We build clamping, pushing and lifting fixtures, and sell the same parts as spares.
We need a compact double-acting pneumatic cylinder for short strokes.

1. Volume and cost: 30,000 a year, at a works cost of about 12 euros each.
2. Stroke: 50 mm, tolerance +1/0. It must never fall short.
3. Force: at 0.5 MPa, 280 N of useful push and 180 N of useful pull. It lifts 20 kg.
4. Speed: up to 500 mm/s. Without outside stops it must survive 1.2 kg of total moving mass arriving at 500 mm/s, or a 20 kg load at 120 mm/s.
5. Air: filtered and dry, 0.05 to 1.0 MPa, no oil mist. Proof pressure is 1.5 MPa.
6. Surroundings: indoors, -10 to 60 °C, away from chips and coolant.
7. Room: 50 x 60 mm in section and 100 mm long with the rod in. Mass up to 0.45 kg.
8. Mounting: four M5 cap screws (ISO 4762) on a 34 mm square, passing right through, fitted from either end with their heads sunk.
9. Air connections: two G1/8 ports (ISO 228) on one side, for fittings with studs up to 6 mm long.
10. Tool: held by an M8 screw that enters the rod by at least 10 mm, while a 14 mm open spanner holds the rod. The fixture guides the tool, so the cylinder sees no side load.
11. Position sensing: customers clamp on their own magnetic switches, anywhere along the stroke and on at least two sides. The switch's sliding nut is 6 mm wide and 1.7 mm thick, with a 4 mm neck.
12. Delivery: ports closed against dirt. The closures come out by hand and are hard to overlook.
13. Service: customers change the seals with hand tools.

**Design reasoning**

**1. Force and bolt pattern leave one bore**

I plan on 70% of the theoretical force, the rest being friction and reserve. A 25 mm bore gives 491 mm² x 0.5 MPa x 0.7 = 172 N, too little. A 32 mm bore gives 804 x 0.5 x 0.7 = 281 N. A 40 mm bore would push harder, but the M5 screws on a 34 mm square stand 24.0 mm from the axis, and their 9 mm counterbores reach in to 19.5 mm. They would break into a bore of 20 mm radius. So the bore is 32 mm.

The 14 mm spanner needs a rod thicker than 14 mm, and 16 mm is the next common seal size. That leaves 603 mm² for the pull: 603 x 0.5 x 0.7 = 211 N. A 20 mm rod would leave 172 N and miss the target.

**2. A tube with its own rear end**

Tie rods round a plain tube would want the corners that the mounting screws occupy. A through-bored body with a second cover would need another seal, another ring and another seat. I bore the body blind instead, so the rear end has no joint to leak.

The length adds up as 4.5 mm to the bore's floor, 15 mm of piston, 50.4 mm of travel, 12.6 mm of collar and 0.5 mm of setback: 83 mm. The rod stands out 7 mm, which makes 90 mm.

**3. A section that carries ports, screws and switches**

The body is a 6063-T6 extrusion. In steel its roughly 80 cm³ would weigh 0.63 kg, over the limit for the whole cylinder. Yearly need is 30,000 x 83 mm, about 2.5 km of profile, which pays for a die. Milling the same outline from bar would cost machine time on every piece, which a works cost of 12 euros can't spare.

- Four corner lobes measure 45 mm across and leave 1.0 mm outside the counterbores.
- Each port is 9.75 mm deep and leaves 1.2 mm of metal to the bore (0.8 mm where the bore widens at the front). Walls thick enough for that all round would make the body 54 mm wide, so only one side rises, as a boss 27 mm from the axis.
- The other three sides carry switch rails with a 4.5 mm mouth over a channel 6.4 mm wide and 1.95 mm high. They stay 0.25 mm below the lobes.

Round the pressurised bore, away from the ports, the wall is thinnest under the rails, at about 3.5 mm. At proof pressure its hoop stress is 1.5 x 16 / 3.5 = 7 MPa. Blows matter more than pressure.

**4. Metal stops for 0.15 J**

Both cases in the brief come to about 0.15 J: ½ x 1.2 kg x (0.5 m/s)². Air cushions need about 10 mm at each end and would bring the length to 110 mm. Rubber bumpers squash more at 1.0 MPa than at 0.05 MPa, so the stroke would change with pressure. The piston therefore lands metal on metal. I estimate the blows, with full pressure behind the piston, at 6,200 N in front and 7,600 N at the rear.

- **Rear:** the piston meets the floor in a ring from 25 to 28.4 mm across, close to the wall, so the floor bends little. Less the air slot this is 129 mm², or 59 MPa. The floor's corner has a 1.5 mm radius.
- **Front:** it meets a land on the collar from 19.5 to 23.4 mm across: 6,200 / 131 mm² = 47 MPa.
- **Ring groove:** the collar pushes on a retaining ring. Less its gap, the ring bears on 84 mm² of groove: 74 MPa, against a yield of 214 MPa.

**5. Air that reaches a resting piston**

A 2 mm drilling leads from each port into its chamber. Choked, it passes about 3.1 mm² x 0.8 x 200 m/s = 0.50 l/s of compressed air. The piston sweeps 804 mm² x 0.5 m/s = 0.40 l/s at full speed.

Both drillings sit off the port centres. The front one opens into a 1 mm step round the collar's stop, clear of the gasket. The rear one lies level with the floor. A slot 4 mm wide and 0.5 mm deep across the piston's rear face lets air under it.

**6. Guiding the rod without a bush**

With no side load, the chromed rod can run directly in the hard-anodised collar. Two guide lands, one on each side of the rod seal, span 11.9 mm. The piston is the second support: an acetal ring keeps its aluminium off the bore.

The rod is C45 with a 10 mm spigot riveted into the piston. A screwed joint would need locking and a seal. At the front stop the flare is the joint's weakest section: 6,200 / (π x 10 x 1.5) = 132 MPa in shear, where C45 carries about 200. The piston's web under the rod is 10 mm thick.

**7. Sealing, sensing and bought parts**

- One narrow two-way NBR piston seal, which drags less than a pair of lip seals. At 0.05 MPa the push is only 40 N.
- A 16 x 22 x 4 U-cup on the rod, lips to the pressure.
- A 29 x 1.5 O-ring round the collar, squeezed about 20%.
- A slit ferrite ring magnet, 31 x 22 x 4, in the piston.
- The acetal guide ring, the 34 x 1.5 retaining ring and a label.

NBR suits -10 to 60 °C, and the assembly grease replaces oil mist. There are no cables or hoses inside. The user brings the valves, throttles and tube, and for lifting also a check valve with a hand vent.

**Making**

- Body: extruded, sawn, bored blind, drilled and tapped, hard anodised, bore polished. The bore is cut to 32.04 mm, since the coat closes it.
- Collar and piston: turned from 6061-T6 bar, with the working diameters in one chucking so that they run true to each other. The collar is hard anodised, the piston chromated.
- Rod: turned, tapped, flats milled, ground, chromed, polished.
- Port plugs: moulded in red LDPE, two per cylinder.

**Assembly and service**

1. Rivet the rod into the piston. Fit magnet, seal and guide ring.
2. Grease the bore and push the set in through a tapered sleeve that covers the ring groove.
3. Fit U-cup and O-ring to the collar, and slide it over the rod on a sleeve that covers the flats.
4. Press the collar in by 0.2 mm and let the retaining ring spring home.
5. Test stroke, starting pressure and leakage. Add label and plugs.

For service, prop the load and let the air out of both chambers, since a check valve keeps it in when the supply is off. Then ring pliers free the collar, and everything inside comes out at the front.

**Check against the brief**

1. Volume: to be tested on the line. Cost: not costed; the blind extrusion, riveted joint, missing bush and stock seals serve it. Quotes and machine times must be added up against the 12 euros before release.
2. Stroke: 50.4 mm nominal, not yet shown with tolerances. Those of floor, piston, collar, ring and groove must together stay within 0.4 mm down and 0.6 mm up; they are still to be set and added up.
3. Force: 402 N push and 302 N pull before friction. Met if friction takes less than 30%; to be tested. 20 kg is 196 N.
4. Speed and blows: to be tested. I estimate peaks of 120 MPa in the floor's corner (yield 214) and 125 MPa in the collar's hub fillet (yield 276). Yield covers single blows only. Repeated, the corner sees 60 ± 60 MPa, where 6063-T6 bears about ± 50 over 5 x 10⁸ blows, and less once hard anodised. For such a life the floor must be thicker. The brief names none, so the buyer has to; corner, hub fillet, ring groove and rivet flare must then be worked out for it. Heavy loads must be throttled.
5. Pressure: starting at 0.05 MPa and proof at 1.5 MPa to be tested.
6. Surroundings: temperature to be tested. There is no wiper, so dirt on the rod would reach the seal.
7. Room: met, 45.1 x 51.3 mm with label and plugs, 90 mm long. Mass: met, about 0.36 kg by estimate.
8. Mounting: met, with 5.5 mm holes right through on the 34 mm square. Counterbores 9 mm wide and 7 mm deep at both ends sink the 8.5 x 5 mm heads.
9. Ports: met, with 7 mm of full thread. An 8 mm stud needs a sealing washer.
10. Tool: met, with 13 mm of full thread and 14 mm flats. Fully out, I estimate that the tip can shake by 0.45 mm, still to be tested, and the rod turns freely; the fixture's guides must deal with both.
11. Switches: the nut fits on three sides. Switching through the wall is to be tested.
12. Delivery: met for closed ports and colour, with red plugs. The estimated pull of 30 N is to be tested.
13. Service: ring pliers do it, but only with the two sleeves, which aren't drawn yet and must come with the spare seals.

A raised load drops if the air fails or a tube bursts. The cylinder may therefore lift only with a pilot-operated check valve screwed right into the port whose air carries the load, and opened by the air to the other port. It is a bought fitting with a G1/8 stud of up to 6 mm, and belongs to the lifting fixture, since the cylinder ships with both ports plugged. The rear port's centre is 7.5 mm from the rear face, so a valve over 15 mm wide needs room in the plate there. Its hand vent lets out the trapped air, load propped, before service; how far 20 kg sinks on that air is to be tested. The label, still blank in the model, is to read "Lifting: check valve at port. Prop load, then vent, before opening."

design.py (build123d, millimetres) builds the pieces and their assembly, and ends with product, the parts list, where each made piece names the folder of its shop programs. Its other words: bodies: what moves as one, the first standing still; joins: how the copies of a body hold; joints: a tree, each at 0 in the pose drawn; holds_by: the pair that keeps a setting, or hand, or load; loose: taken away before the rest moves; flexible: thin and springy; stops: copies that meet at the end of a range; order: each copy with the way it comes from, and how far; show: about six seconds of the product at work; set: formed after fitting; yearly: how many are made in a year; spec: the ratings, loads, sizes and flows of such a product; drives: what moves each axis; tools: tool points with their payload.

FILE: design.py
"""Compact double-acting air cylinder: 32 bore, 50 stroke, magnet piston, through-hole mounting, three switch rails."""

import math

from build123d import *


# Ratings
BORE = 32
STROKE = 50
TRAVEL = STROKE + 0.4  # from stop to stop; the stroke is 50 +1/0 and must never fall short
WORK_MPA, MOST_MPA, PROOF_MPA = 0.5, 1.0, 1.5
FRONT_BLOW, REAR_BLOW = 6200, 7600  # newtons on the stops, at the rated 0.15 J with full pressure behind the piston
PUSH_AREA = math.pi / 4 * BORE**2

# Edges of machined pieces
EDGE, FINE_EDGE = 0.3, 0.2

# Running bores are cut over size, and hard anodising closes them to H8
ANODISE_ROOM = 0.04
BORE_D = BORE + ANODISE_ROOM

# Body: the extruded section
BODY_LENGTH = 33 + STROKE
SQUARE = 45  # over the corner lobes
WALLS = 38.5  # over the side walls between the lobes
CORNER_CIRCLE = 60
LOBE_FLAT_FROM = 14.5  # from the middle of a side; a 45 degree slope falls from here to the wall
BOSS_RISE, BOSS_WIDTH, BOSS_DRAFT = 4.5, 18, 10
SHELF_DROP = 1  # of the shelf beside the boss, under the lobes
RAIL_WIDTH, RAIL_HEIGHT, RAIL_RIB, RAIL_MOUTH, RAIL_FLOOR = 8, 3, 0.8, 4.5, 0.25  # takes a switch's sliding nut
RAIL_SIDES = (-90, 0, 90)
CORNER_R, RAIL_R = 0.5, 0.3
BOSS_TOP = SQUARE / 2 + BOSS_RISE
LOBE_FLAT_TO = math.sqrt(CORNER_CIRCLE**2 - SQUARE**2) / 2
LOBE_FOOT = LOBE_FLAT_FROM - (SQUARE - WALLS) / 2

# Body: holes for ISO 4762 M5 bolts, counterbored at both ends
BOLT_SQUARE, BOLT_HOLE = 34, 5.5
COUNTERBORE, COUNTERBORE_DEPTH = 9, 7

# Body: collar seat, with the groove of a JIS B 2804 ring for a 34 bore
SEAT = 34
SEAT_DEPTH, CONE_ANGLE = 5, 30  # the cone under the seat leads the seals into the bore and stops the collar
RING_GROOVE, RING_GROOVE_WIDTH, RING_THICK, RING_LIP = 35.7, 1.65, 1.5, 2.5
SEAT_Z = BODY_LENGTH - SEAT_DEPTH
RING_GROOVE_Z = BODY_LENGTH - RING_LIP - RING_GROOVE_WIDTH
RING_Z = BODY_LENGTH - RING_LIP - RING_THICK  # the air holds collar and ring out against the lip
CONE_RISE = 0.5 / math.tan(math.radians(CONE_ANGLE))  # along the axis, for each mm of diameter
CONE_Z = SEAT_Z - (SEAT - BORE_D) * CONE_RISE

# Body: the bore is blind, so that the rear chamber has no joint to seal or to hold
FLOOR_Z, FLOOR_R = 4.5, 1.5
WELL, WELL_DEPTH = 25, 0.2  # left by the drill; the piston lands round it, next to the wall
RECESS, RECESS_DEPTH = BORE, 0.6  # keeps the floor off the mounting face

# Body: ports, ISO 228 G1/8 for ISO 16030 studs
PORT_THREAD, PORT_PITCH, PORT_CORE = 9.728, 0.907, 8.8
PORT_FULL_THREAD, PORT_DEPTH, PORT_MOUTH = 7, 9.75, 10.5
PORT_THREAD_DEPTH = PORT_FULL_THREAD + 1.5 * PORT_PITCH  # with the lead of a form E bottoming tap
REAR_PORT_Z, FRONT_PORT_Z = 7.5, BODY_LENGTH - 10.5
ORIFICE, ORIFICE_DEPTH = 2, 12.7
REAR_ORIFICE_Z = REAR_PORT_Z - 2.9  # level with the floor, so that it runs along the stress in the corner
FRONT_ORIFICE_Z = FRONT_PORT_Z - 2.2  # clear of the seals

# Piston; its heights count from the rear face
PISTON_D, PISTON_LENGTH = BORE - 0.6, 15  # only the wear ring and the seal touch the bore
PISTON_STOP_D, STOP_RISE = 29, 1  # the land that meets the floor; air gets in round it
AIRWAY_WIDTH, AIRWAY_DEPTH = 4, 0.5  # leads air under the piston while it rests on the floor
WEAR_GROOVE, WEAR_GROOVE_WIDTH, WEAR_GROOVE_Z = 28.95, 2.5, 2.2  # for a 1.5 mm guide strip
SEAL_GROOVE, SEAL_GROOVE_WIDTH, SEAL_GROOVE_Z = 24, 2.5, 5.7
MAGNET_GROOVE, MAGNET_GROOVE_WIDTH, MAGNET_GROOVE_Z = 22, 4.2, 9.4
SOCKET_FLOOR = 10  # the web under the rod's shoulder, which takes the blows at both ends
PISTON_Z = FLOOR_Z
SEAL_Z = PISTON_Z + SEAL_GROOVE_Z + SEAL_GROOVE_WIDTH / 2

# Piston rod; its heights count from the shoulder
ROD = 16
ROD_D = ROD - 0.07  # 16 f8 once it carries its chrome
ROD_PROJECTION = 7
TIP_D, TIP_ANGLE, TIP_R = 13.8, 30, 0.5
FLATS, FLATS_LENGTH, FLATS_TURN = 14, 6.5, 42  # for a 14 mm spanner
ROD_THREAD, ROD_PITCH, ROD_MOUTH = 8, 1.25, 8.6  # ISO 261 M8
ROD_FULL_THREAD, ROD_CORE, ROD_CORE_DEPTH, DRILL_POINT = 13, 6.8, 19, 140
ROD_THREAD_DEPTH = ROD_FULL_THREAD + 2.5 * ROD_PITCH  # with the tap's lead
SPIGOT, SPIGOT_LENGTH = 10, SOCKET_FLOOR - 0.5
FLARE_D = 13  # riveted into the piston's 90 degree countersink
SPIGOT_BLANK_D, SPIGOT_BLANK = SPIGOT - 0.04, SPIGOT_LENGTH + 0.6  # a slip fit, until riveting swells and flares it
SHOULDER_Z = PISTON_Z + SOCKET_FLOOR
ROD_LENGTH = BODY_LENGTH + ROD_PROJECTION - SHOULDER_Z
TIP_LENGTH = (ROD_D - TIP_D) / 2 / math.tan(math.radians(TIP_ANGLE))
ROD_CORE_POINT = ROD_CORE / 2 / math.tan(math.radians(DRILL_POINT / 2))
SINK_D = FLARE_D + 2 * (SOCKET_FLOOR - SPIGOT_LENGTH)

# Collar; its heights count from the stop face
COLLAR_Z = PISTON_Z + PISTON_LENGTH + TRAVEL
FLANGE_D, PILOT_D = SEAT - 0.09, BORE - 0.05  # both centre it, with 0.04 of play once anodised
GUIDE = ROD + ANODISE_ROOM  # on both sides of the rod seal, whose heel it backs
COLLAR_STOP_BORE, COLLAR_STOP_D, COLLAR_RELIEF = 19.5, 24, 0.2  # the stop land, whose blow passes round the seal groove
COLLAR_FLOAT = 0.2  # it is pushed in by so much to let the ring spring home
FLANGE_FROM = SEAT_Z - (SEAT - FLANGE_D) * CONE_RISE + COLLAR_FLOAT - COLLAR_Z
FLANGE_TO = RING_Z - COLLAR_Z
PILOT_TO = FLANGE_FROM - (FLANGE_D - PILOT_D) * CONE_RISE
HUB_D, HUB_R, HUB_DROP = 21, 1.5, 0.5
COLLAR_LENGTH = BODY_LENGTH - HUB_DROP - COLLAR_Z
GASKET_GROOVE, GASKET_GROOVE_WIDTH, GASKET_GROOVE_Z = 29.6, 2, 2.9
CUP_GROOVE, CUP_GROOVE_WIDTH, CUP_GROOVE_Z = 22, 4.5, 3.2  # the housing of a 16 x 22 x 4 pneumatic U-cup

# Seals, wear ring and magnet, at their free sizes
GASKET_BORE, GASKET_CORD = 29, 1.5
SEAL_WIDTH, SEAL_BEAD, SEAL_WAIST, SEAL_SQUEEZE = 2.2, 2, 1.4, 0.6
CUP_HEIGHT, CUP_LIP, CUP_HOLLOW, CUP_SQUEEZE = 4, 0.9, 2, 0.35
MAGNET_D, MAGNET_THICK, MAGNET_SLIT = 31, 4, 0.5
WEAR_THICK, WEAR_WIDTH, WEAR_SLIT = 1.5, 2.4, 1.5

# Retaining ring, as it sits in its groove; its angles count from the middle of the gap
RING_BACK, RING_OFFSET, LUG_WIDTH = 3.5, 1.2, 5.2
RING_GAP_ANGLE, LUG_ANGLE, LUG_BLEND, LUG_BLEND_ANGLE = 18.5, 39, 4.5, 66
LUG_R = RING_GROOVE / 2 - LUG_WIDTH
EYE, EYE_R, EYE_ANGLE = 2.5, 15.3, 29.5
RING_TURN = 88

# Port plug: its shank clears the crests of the G1/8 thread, its bead clicks in behind them, and its neck seats on the boss
PLUG_FLANGE, PLUG_FLANGE_THICK, PLUG_NECK, PLUG_GAP = 13.2, 1, 11.4, 0.8
PLUG_ROOT, PLUG_TIP, PLUG_WALL = PORT_CORE - 0.05, PORT_CORE - 0.4, 0.8
BEAD_D, BEAD_R, BEAD_Z = PORT_CORE + 0.2, 0.45, -3.6  # it lets go at about 30 N
PLUG_LENGTH = 7
PLUG_PULL = 2.5 * PLUG_LENGTH

# Label, wrapped over the lobe beside the boss
LABEL_LENGTH, LABEL_THICK, LABEL_R, LABEL_Z = 30, 0.1, 1.5, 24.7
LABEL_FROM = 10  # its edge, from the middle of the side wall
LABEL_TO = 16.8  # its other edge, from the middle of the boss
LABEL_PATH = [(-LABEL_FROM, -WALLS / 2), (-LOBE_FOOT, -WALLS / 2), (-LOBE_FLAT_FROM, -SQUARE / 2),
              (-LOBE_FLAT_TO, -SQUARE / 2), (-SQUARE / 2, -LOBE_FLAT_TO), (-SQUARE / 2, -LABEL_TO)]

ON_AXIS = (Align.CENTER, Align.CENTER, Align.MIN)
OUTWARD = (Align.MIN, Align.CENTER)


def polar(radius, angle):
    return radius * math.cos(math.radians(angle)), radius * math.sin(math.radians(angle))


def groove(inner_d, outer_d, z, width):
    """The corners of a ring groove in a half section."""
    return [(inner_d / 2, z), (outer_d / 2, z), (outer_d / 2, z + width), (inner_d / 2, z + width)]


def corners(sketch, *points):
    """The vertices of a sketch at these points."""
    return [sketch.vertices().sort_by_distance((*point, 0))[0] for point in points]


def body_section():
    """The outline of the extrusion: a square with four lobes, the port boss and three rails."""
    half, wall = SQUARE / 2, WALLS / 2
    boss_root = BOSS_WIDTH / 2 + (BOSS_TOP - wall) * math.tan(math.radians(BOSS_DRAFT))
    with BuildSketch() as section:
        Rectangle(WALLS, WALLS)
        with PolarLocations(0, 4):
            Polygon((wall, LOBE_FOOT), (half, LOBE_FLAT_FROM), (half, LOBE_FLAT_TO),
                    (LOBE_FLAT_TO, half), (LOBE_FLAT_FROM, half), (LOBE_FOOT, wall), align=None)
        Rectangle(half - SHELF_DROP, BOLT_SQUARE, align=(Align.MAX, Align.CENTER))
        Polygon((-wall, boss_root), (-BOSS_TOP, BOSS_WIDTH / 2), (-BOSS_TOP, -BOSS_WIDTH / 2), (-wall, -boss_root), align=None)
        fillet(section.vertices(), CORNER_R)
        for side in RAIL_SIDES:
            with Locations(Rot(0, 0, side) * Pos(wall, 0)):
                Rectangle(RAIL_HEIGHT, RAIL_WIDTH, align=OUTWARD)
                with Locations((RAIL_FLOOR, 0)):
                    Rectangle(RAIL_HEIGHT - RAIL_FLOOR - RAIL_RIB, RAIL_WIDTH - 2 * RAIL_RIB, align=OUTWARD, mode=Mode.SUBTRACT)
                    Rectangle(RAIL_HEIGHT, RAIL_MOUTH, align=OUTWARD, mode=Mode.SUBTRACT)
        fillet([v for v in section.vertices() if min(abs(v.X), abs(v.Y)) < RAIL_WIDTH / 2 + RAIL_R], RAIL_R)
    return section.sketch


def make_body():
    """Tube and rear end in one piece. Its origin lies in the rear face; the boss points to -X."""
    with BuildPart() as body:
        extrude(body_section(), BODY_LENGTH)
        # Blind bore, with the collar seat and the ring groove; recess in the rear face
        with BuildSketch(Plane.XZ) as half:
            Polygon((0, FLOOR_Z - WELL_DEPTH), (WELL / 2, FLOOR_Z - WELL_DEPTH), (WELL / 2, FLOOR_Z), (BORE_D / 2, FLOOR_Z),
                    (BORE_D / 2, CONE_Z), (SEAT / 2, SEAT_Z), (SEAT / 2, BODY_LENGTH - EDGE), (SEAT / 2 + EDGE, BODY_LENGTH),
                    (0, BODY_LENGTH), align=None)
            fillet(corners(half, (BORE_D / 2, FLOOR_Z)), FLOOR_R)
            Polygon(*groove(BORE, RING_GROOVE, RING_GROOVE_Z, RING_GROOVE_WIDTH), align=None)
            Polygon((0, 0), (RECESS / 2 + EDGE, 0), (RECESS / 2, EDGE), (RECESS / 2, RECESS_DEPTH), (0, RECESS_DEPTH), align=None)
        revolve(axis=Axis.Z, mode=Mode.SUBTRACT)
        # Bolt holes
        for end in (Plane.XY.offset(BODY_LENGTH), Plane.XY.rotated((180, 0, 0))):
            with Locations(end), GridLocations(BOLT_SQUARE, BOLT_SQUARE, 2, 2):
                CounterSinkHole(COUNTERBORE / 2, COUNTERBORE / 2 + FINE_EDGE, COUNTERBORE_DEPTH, counter_sink_angle=90)
                with Locations((0, 0, -COUNTERBORE_DEPTH)):
                    CounterSinkHole(BOLT_HOLE / 2, BOLT_HOLE / 2 + EDGE, BODY_LENGTH / 2, counter_sink_angle=90)
        # Ports, each with its drilling into the bore
        for port_z, orifice_z in ((REAR_PORT_Z, REAR_ORIFICE_Z), (FRONT_PORT_Z, FRONT_ORIFICE_Z)):
            with Locations(Plane((-BOSS_TOP, 0, port_z), z_dir=(-1, 0, 0))):
                Hole(PORT_CORE / 2, PORT_DEPTH)
                CounterSinkHole(PORT_THREAD / 2, PORT_MOUTH / 2, PORT_THREAD_DEPTH, counter_sink_angle=90)
            with Locations(Plane((-BOSS_TOP, 0, orifice_z), z_dir=(-1, 0, 0))):
                Hole(ORIFICE / 2, ORIFICE_DEPTH)
    return body.part


def make_collar():
    """Closes the front of the bore, guides the rod and ends the outward stroke."""
    with BuildPart() as collar:
        with BuildSketch(Plane.XZ) as half:
            Polygon((GUIDE / 2, COLLAR_RELIEF), (COLLAR_STOP_BORE / 2, COLLAR_RELIEF), (COLLAR_STOP_BORE / 2, 0),
                    (COLLAR_STOP_D / 2, 0), (COLLAR_STOP_D / 2, STOP_RISE), (PILOT_D / 2, STOP_RISE),
                    (PILOT_D / 2, PILOT_TO), (FLANGE_D / 2, FLANGE_FROM), (FLANGE_D / 2, FLANGE_TO),
                    (HUB_D / 2, FLANGE_TO), (HUB_D / 2, COLLAR_LENGTH), (GUIDE / 2, COLLAR_LENGTH), align=None)
            fillet(corners(half, (HUB_D / 2, FLANGE_TO)), HUB_R)
            chamfer(corners(half, (GUIDE / 2, COLLAR_RELIEF), (COLLAR_STOP_D / 2, 0), (PILOT_D / 2, STOP_RISE), (HUB_D / 2, COLLAR_LENGTH)), EDGE)
            chamfer(corners(half, (FLANGE_D / 2, FLANGE_TO), (GUIDE / 2, COLLAR_LENGTH)), FINE_EDGE)
            Polygon(*groove(GASKET_GROOVE, SEAT, GASKET_GROOVE_Z, GASKET_GROOVE_WIDTH), align=None, mode=Mode.SUBTRACT)
            Polygon(*groove(ROD, CUP_GROOVE, CUP_GROOVE_Z, CUP_GROOVE_WIDTH), align=None, mode=Mode.SUBTRACT)
        revolve(axis=Axis.Z)
    return collar.part


def make_piston():
    """From the rear: the stop land with its airway, then the grooves of wear ring, seal and magnet."""
    with BuildPart() as piston:
        with BuildSketch(Plane.XZ) as half:
            Polygon((SINK_D / 2, 0), (PISTON_STOP_D / 2, 0), (PISTON_STOP_D / 2, STOP_RISE), (PISTON_D / 2, STOP_RISE),
                    (PISTON_D / 2, PISTON_LENGTH), (ROD / 2, PISTON_LENGTH), (ROD / 2, SOCKET_FLOOR),
                    (SPIGOT / 2, SOCKET_FLOOR), (SPIGOT / 2, (SINK_D - SPIGOT) / 2), align=None)
            chamfer(corners(half, (PISTON_STOP_D / 2, 0), (PISTON_D / 2, STOP_RISE), (PISTON_D / 2, PISTON_LENGTH),
                            (ROD / 2, PISTON_LENGTH), (SPIGOT / 2, SOCKET_FLOOR)), EDGE)
            Polygon(*groove(WEAR_GROOVE, BORE, WEAR_GROOVE_Z, WEAR_GROOVE_WIDTH), align=None, mode=Mode.SUBTRACT)
            Polygon(*groove(SEAL_GROOVE, BORE, SEAL_GROOVE_Z, SEAL_GROOVE_WIDTH), align=None, mode=Mode.SUBTRACT)
            Polygon(*groove(MAGNET_GROOVE, BORE, MAGNET_GROOVE_Z, MAGNET_GROOVE_WIDTH), align=None, mode=Mode.SUBTRACT)
        revolve(axis=Axis.Z)
        Box(BORE, AIRWAY_WIDTH, AIRWAY_DEPTH, align=ON_AXIS, mode=Mode.SUBTRACT)
    return piston.part


def make_piston_rod(riveted=True):
    """Before riveting, the metal of the flare stands on the spigot's end."""
    spigot_r = (SPIGOT if riveted else SPIGOT_BLANK_D) / 2
    if riveted:
        end = [(0, -SPIGOT_LENGTH), (FLARE_D / 2, -SPIGOT_LENGTH), (spigot_r, FLARE_D / 2 - spigot_r - SPIGOT_LENGTH)]
    else:
        end = [(0, -SPIGOT_BLANK), (spigot_r - EDGE, -SPIGOT_BLANK), (spigot_r, EDGE - SPIGOT_BLANK)]
    core_floor = ROD_LENGTH - ROD_CORE_DEPTH
    with BuildPart() as rod:
        with BuildSketch(Plane.XZ) as half:
            Polygon(*end, (spigot_r, 0), (ROD_D / 2 - EDGE, 0), (ROD_D / 2, EDGE), (ROD_D / 2, ROD_LENGTH - TIP_LENGTH), (TIP_D / 2, ROD_LENGTH),
                    (ROD_CORE / 2, ROD_LENGTH), (ROD_CORE / 2, core_floor), (0, core_floor - ROD_CORE_POINT), align=None)
            fillet(corners(half, (TIP_D / 2, ROD_LENGTH)), TIP_R)
        revolve(axis=Axis.Z)
        with Locations((0, 0, ROD_LENGTH)):
            CounterSinkHole(ROD_THREAD / 2, ROD_MOUTH / 2, ROD_THREAD_DEPTH, counter_sink_angle=90)
            with PolarLocations(FLATS / 2, 2):
                Box(ROD, ROD, FLATS_LENGTH, align=(Align.MIN, Align.CENTER, Align.MAX), mode=Mode.SUBTRACT)
    return rod.part


def make_retaining_ring():
    """Its gap points along +X."""
    outer = RING_GROOVE / 2
    inner = outer - RING_BACK + RING_OFFSET
    blend_end = Vector(RING_OFFSET, 0) + Vector(polar(inner, LUG_BLEND_ANGLE))
    with BuildPart() as ring:
        with BuildSketch():
            with BuildLine():
                RadiusArc(polar(outer, RING_GAP_ANGLE), (-outer, 0), -outer)
                Line(polar(outer, RING_GAP_ANGLE), polar(LUG_R, RING_GAP_ANGLE))
                RadiusArc(polar(LUG_R, RING_GAP_ANGLE), polar(LUG_R, LUG_ANGLE), -LUG_R)
                RadiusArc(polar(LUG_R, LUG_ANGLE), blend_end, -LUG_BLEND)
                RadiusArc(blend_end, (RING_OFFSET - inner, 0), -inner)
                mirror(about=Plane.XZ)
            make_face()
            with Locations(polar(EYE_R, EYE_ANGLE), polar(EYE_R, -EYE_ANGLE)):
                Circle(EYE / 2, mode=Mode.SUBTRACT)
        extrude(amount=RING_THICK)
    return ring.part


def make_tube_gasket():
    with BuildPart() as gasket:
        Torus((GASKET_BORE + GASKET_CORD) / 2, GASKET_CORD / 2)
    return gasket.part


def make_piston_seal():
    """A two-way ring: a foot on the groove's floor, a waist that holds grease, and a round bead on the bore."""
    foot, crest = SEAL_GROOVE / 2, BORE / 2 + SEAL_SQUEEZE
    with BuildPart() as seal:
        with BuildSketch(Plane.XZ):
            with Locations((foot, 0)):
                RectangleRounded(SEAL_WAIST, SEAL_WIDTH, SEAL_WAIST / 3, align=OUTWARD)
                Rectangle(crest - foot - SEAL_BEAD / 2, SEAL_WAIST, align=OUTWARD)
            with Locations((crest - SEAL_BEAD / 2, 0)):
                Circle(SEAL_BEAD / 2)
        revolve(axis=Axis.Z)
    return seal.part


def make_rod_seal():
    """A U-cup whose lips face the pressure. Its origin lies on the heel."""
    inner, outer = ROD / 2, CUP_GROOVE / 2
    lip_in, lip_out = inner - CUP_SQUEEZE, outer + CUP_SQUEEZE
    heel = CUP_HOLLOW - CUP_HEIGHT
    with BuildPart() as seal:
        with BuildSketch(Plane.XZ) as half:
            Polygon((lip_in, -CUP_HEIGHT), (lip_in + CUP_LIP, -CUP_HEIGHT), (inner + CUP_LIP, heel), (outer - CUP_LIP, heel),
                    (lip_out - CUP_LIP, -CUP_HEIGHT), (lip_out, -CUP_HEIGHT), (outer, heel), (outer, 0), (inner, 0), (inner, heel), align=None)
            fillet(corners(half, (inner + CUP_LIP, heel), (outer - CUP_LIP, heel)), CORNER_R)
        revolve(axis=Axis.Z)
    return seal.part


def make_magnet():
    """Rubber-bonded ferrite, poled along its axis, slit once to open into its groove."""
    with BuildPart() as magnet:
        with BuildSketch():
            Circle(MAGNET_D / 2)
            Circle(MAGNET_GROOVE / 2, mode=Mode.SUBTRACT)
            Rectangle(MAGNET_D, MAGNET_SLIT, align=OUTWARD, mode=Mode.SUBTRACT)
        extrude(amount=MAGNET_THICK)
    return magnet.part


def make_wear_ring():
    """Carries the piston in the bore; slit to open into its groove and to let the air by."""
    with BuildPart() as ring:
        with BuildSketch():
            Circle(WEAR_GROOVE / 2 + WEAR_THICK)
            Circle(WEAR_GROOVE / 2, mode=Mode.SUBTRACT)
            Rectangle(BORE, WEAR_SLIT, align=OUTWARD, mode=Mode.SUBTRACT)
        extrude(amount=WEAR_WIDTH)
    return ring.part


def make_port_plug():
    """A tapered cup with a bead to hold it and a flange to pull it by. Its origin lies under the flange."""
    flange, neck, root, tip = PLUG_FLANGE / 2, PLUG_NECK / 2, PLUG_ROOT / 2, PLUG_TIP / 2
    step, floor = PLUG_WALL - PLUG_GAP, PLUG_WALL - PLUG_LENGTH
    inside = [(neck - PLUG_WALL, PLUG_FLANGE_THICK), (neck - PLUG_WALL, step), (root - PLUG_WALL, step), (tip - PLUG_WALL, floor)]
    with BuildPart() as plug:
        with BuildSketch(Plane.XZ) as half:
            Polygon((0, -PLUG_LENGTH), (tip, -PLUG_LENGTH), (root, -PLUG_GAP), (neck, -PLUG_GAP), (neck, 0), (flange, 0),
                    (flange, PLUG_FLANGE_THICK), *inside, (0, floor), align=None)
            fillet(corners(half, (tip, -PLUG_LENGTH)), CORNER_R)
            fillet(corners(half, (root, -PLUG_GAP), (neck, 0), (flange, 0), *inside), FINE_EDGE)
            with Locations((BEAD_D / 2 - BEAD_R, BEAD_Z)):
                Circle(BEAD_R)
        revolve(axis=Axis.Z)
    return plug.part


def make_label():
    """Self-adhesive film, as it lies on the body."""
    with BuildPart() as label:
        with BuildSketch():
            with BuildLine():
                FilletPolyline(*LABEL_PATH, radius=CORNER_R)
                offset(amount=LABEL_THICK, side=Side.LEFT)
            make_face()
        extrude(amount=LABEL_LENGTH)
        # Round corners at both edges
        for plane, edge in ((Plane.XZ, LABEL_FROM), (Plane.YZ, LABEL_TO)):
            with BuildSketch(plane):
                with Locations((-edge, 0)):
                    RectangleRounded(SQUARE, LABEL_LENGTH, LABEL_R, align=(Align.MAX, Align.MIN))
            extrude(amount=SQUARE, both=True, mode=Mode.INTERSECT)
    return label.part


if __name__ == "__main__":
    plug = make_port_plug()
    assembly = Compound(children=[
        Location((0, 0, 0)) * make_body(),  # Body-1
        Location((0, 0, COLLAR_Z)) * make_collar(),  # Collar-1
        Location((0, 0, COLLAR_Z + GASKET_GROOVE_Z + GASKET_GROOVE_WIDTH / 2)) * make_tube_gasket(),  # Tube gasket-1
        Location((0, 0, COLLAR_Z + CUP_GROOVE_Z + CUP_GROOVE_WIDTH)) * make_rod_seal(),  # Rod seal-1
        Location((0, 0, RING_Z), (0, 0, RING_TURN)) * make_retaining_ring(),  # Retaining ring-1
        Location((0, 0, PISTON_Z)) * make_piston(),  # Piston-1
        Location((0, 0, SHOULDER_Z), (0, 0, FLATS_TURN)) * make_piston_rod(),  # Piston rod-1
        Location((0, 0, SEAL_Z)) * make_piston_seal(),  # Piston seal-1
        Location((0, 0, PISTON_Z + MAGNET_GROOVE_Z)) * make_magnet(),  # Magnet-1
        Location((0, 0, PISTON_Z + WEAR_GROOVE_Z), (0, 0, 90)) * make_wear_ring(),  # Wear ring-1
        Location((-BOSS_TOP - PLUG_GAP, 0, REAR_PORT_Z), (0, -90, 0)) * plug,  # Port plug-1
        Location((-BOSS_TOP - PLUG_GAP, 0, FRONT_PORT_Z), (0, -90, 0)) * plug,  # Port plug-2
        Location((0, 0, LABEL_Z)) * make_label(),  # Label-1
    ])

product = {
    "name": "Compact air cylinder, 32 bore, 50 stroke",
    "yearly": 30000,
    "pieces": {
        "Body": {"folder": "body", "material": "aluminium 6063-T6", "finish": "aluminium"},
        "Collar": {"folder": "collar", "material": "aluminium 6061-T6", "finish": "black"},
        "Piston": {"folder": "piston", "material": "aluminium 6061-T6", "finish": "aluminium"},
        "Piston rod": {"folder": "piston_rod", "material": "steel C45", "finish": "chrome", "set": True},
        "Port plug": {"folder": "port_plug", "material": "LDPE", "finish": "#a82a20 plastic"},
        "Retaining ring": {"bought": "internal retaining ring JIS B 2804 34x1.5", "material": "spring steel", "finish": "blackened steel", "flexible": True},
        "Tube gasket": {"bought": "ORING 29x1.5", "material": "rubber NBR", "finish": "black rubber"},
        "Piston seal": {"bought": "two-way pneumatic piston seal 32x24x2.2, NBR 75", "material": "rubber NBR", "finish": "black rubber"},
        "Rod seal": {"bought": "pneumatic rod seal, U-cup 16x22x4, NBR 75", "material": "rubber NBR", "finish": "black rubber"},
        # The magnet is mostly ferrite powder, and the rubber only its binder
        "Magnet": {"bought": "slit ring magnet 31x22x4, rubber-bonded ferrite", "material": "rubber NBR", "finish": "#4a3f3a rubber", "grams": 5.4},
        "Wear ring": {"bought": "slit piston guide ring 32x29x2.5, acetal", "material": "acetal (POM)", "finish": "white plastic", "flexible": True},
        "Label": {"bought": "self-adhesive label 30x18, silver polyester", "material": "PET", "finish": "#b4b6bc plastic"},
    },
    "bodies": {
        "body": ["Body-1"],
        "piston seal": ["Piston seal-1"],
        "piston and rod": ["Piston-1", "Piston rod-1", "Magnet-1", "Wear ring-1"],
        "rear plug": ["Port plug-1"],
        "front plug": ["Port plug-2"],
    },
    "joins": [
        ["Piston rod-1", "Piston-1", "stake"],  # riveting swells the spigot in its hole and beds the flare in the softer piston, airtight
        ["Wear ring-1", "Piston-1", "snap"],
        ["Retaining ring-1", "Body-1", "snap"],
        ["Label-1", "Body-1", "glue"],
    ],
    "joints": [
        {"name": "stroke", "type": "slide", "on": "body", "moves": "piston seal", "at": [0, 0, SEAL_Z], "axis": [0, 0, 1], "range": [0, TRAVEL]},
        {"name": "rod spin", "type": "hinge", "on": "piston seal", "moves": "piston and rod", "at": [0, 0, SEAL_Z], "axis": [0, 0, 1],
         "holds_by": ["Piston rod-1", "Rod seal-1"]},
        # The shipping plugs are pulled before the air is connected. Each bead catches in the port's thread, whose crests are not drawn
        {"name": "rear plug", "type": "slide", "on": "body", "moves": "rear plug", "at": [-BOSS_TOP, 0, REAR_PORT_Z], "axis": [-1, 0, 0],
         "range": [0, PLUG_PULL], "loose": True, "holds_by": ["Port plug-1", "Body-1"]},
        {"name": "front plug", "type": "slide", "on": "body", "moves": "front plug", "at": [-BOSS_TOP, 0, FRONT_PORT_Z], "axis": [-1, 0, 0],
         "range": [0, PLUG_PULL], "loose": True, "holds_by": ["Port plug-2", "Body-1"]},
    ],
    "stops": [
        {"joint": "stroke", "at": 0, "between": ["Piston-1", "Body-1"]},
        {"joint": "stroke", "at": TRAVEL, "between": ["Piston-1", "Collar-1"]},
    ],
    # Supply: air at 0.05 to 1 MPa from an outside 5/2 valve. There is no cable, board or brake, and no switch is fitted to the rails.
    # The air drives piston and seal together. The ratings are the push before friction; the pull is three quarters of it
    "drives": [{"joint": "stroke", "by": ["Body-1", "Piston seal-1"], "rated": round(PUSH_AREA * WORK_MPA), "peak": round(PUSH_AREA * MOST_MPA),
                "speed": 500, "brake": False}],
    # The stops take 0.15 J: 1.2 kg at full speed, or the full payload throttled to 120 mm/s.
    "tools": [{"on": "Piston rod-1", "at": [0, 0, BODY_LENGTH + ROD_PROJECTION], "payload_kg": 20}],
    "order": [
        {"put": ["Body-1"]},
        {"group": "piston set", "steps": [
            {"put": ["Piston rod-1"]},
            {"put": ["Piston-1"], "from": [0, 0, -1], "travel": 20},
            {"put": ["Magnet-1"], "from": [0, 0, -1], "travel": 18},
            {"put": ["Piston seal-1"], "from": [0, 0, -1], "travel": 12},
            {"put": ["Wear ring-1"], "from": [0, 0, -1], "travel": 8}]},
        {"put": ["@piston set"], "from": [0, 0, 1], "travel": 85},  # greased, through a tapered sleeve that covers the ring groove
        {"group": "collar set", "steps": [
            {"put": ["Collar-1"]},
            {"put": ["Rod seal-1"], "from": [0, 0, -1], "travel": 10},  # folded, and let open in its groove
            {"put": ["Tube gasket-1"], "from": [0, 0, -1], "travel": 10}]},
        {"put": ["@collar set"], "from": [0, 0, 1], "travel": 25},  # over a sleeve that covers the flats
        {"put": ["Retaining ring-1"], "from": [0, 0, 1], "travel": 15},
        {"put": ["Label-1"], "from": [-1, -2, 0], "travel": 10},
        {"put": ["Port plug-1", "Port plug-2"], "from": [-1, 0, 0], "travel": 12},
    ],
    "show": [
        {"move": {"rear plug": PLUG_PULL, "front plug": PLUG_PULL}, "seconds": 0.8},
        {"move": {"stroke": TRAVEL}, "seconds": 1.2},
        {"move": {"rod spin": 180}, "seconds": 1},
        {"move": {"stroke": 0}, "seconds": 1.2},
        {"move": {"stroke": TRAVEL}, "seconds": 0.6},
        {"move": {"stroke": 0}, "seconds": 0.6},
        {"move": {"rear plug": 0, "front plug": 0}, "seconds": 0.8},
    ],
    "spec": {
        "grams": 360,
        "size": [None, SQUARE, BODY_LENGTH + ROD_PROJECTION],
        "mates": [["Body-1", "G1/8"], ["Body-1", f"holes {BOLT_SQUARE}"], ["Piston rod-1", f"M{ROD_THREAD}"]],
        "work": [{"drive": "stroke", "by": "fluid", "out": "stroke", "travel": TRAVEL, "newtons": 280, "rated": round(PUSH_AREA * WORK_MPA)}],
        "loads": [
            {"in": "Body-1", "bar": 10 * PROOF_MPA},
            {"on": "Collar-1", "newtons": FRONT_BLOW, "way": [0, 0, 1]},
            {"on": "Body-1", "newtons": REAR_BLOW, "way": [0, 0, -1], "at": [0, (WELL + PISTON_STOP_D) / 4, FLOOR_Z]},
        ],
        "flows": [
            {"of": "air", "bar": 10 * MOST_MPA, "in": [1 - BOSS_TOP, 0, REAR_PORT_Z], "out": [0, 0, PISTON_Z + STROKE / 2],
             "open": {"rear plug": PLUG_PULL, "stroke": TRAVEL}, "bore": ORIFICE},
            {"of": "air", "bar": 10 * MOST_MPA, "in": [1 - BOSS_TOP, 0, FRONT_PORT_Z], "out": [(BORE + ROD) / 4, 0, COLLAR_Z - STROKE / 2],
             "open": {"front plug": PLUG_PULL, "stroke": 0}, "bore": ORIFICE},
        ],
    },
}
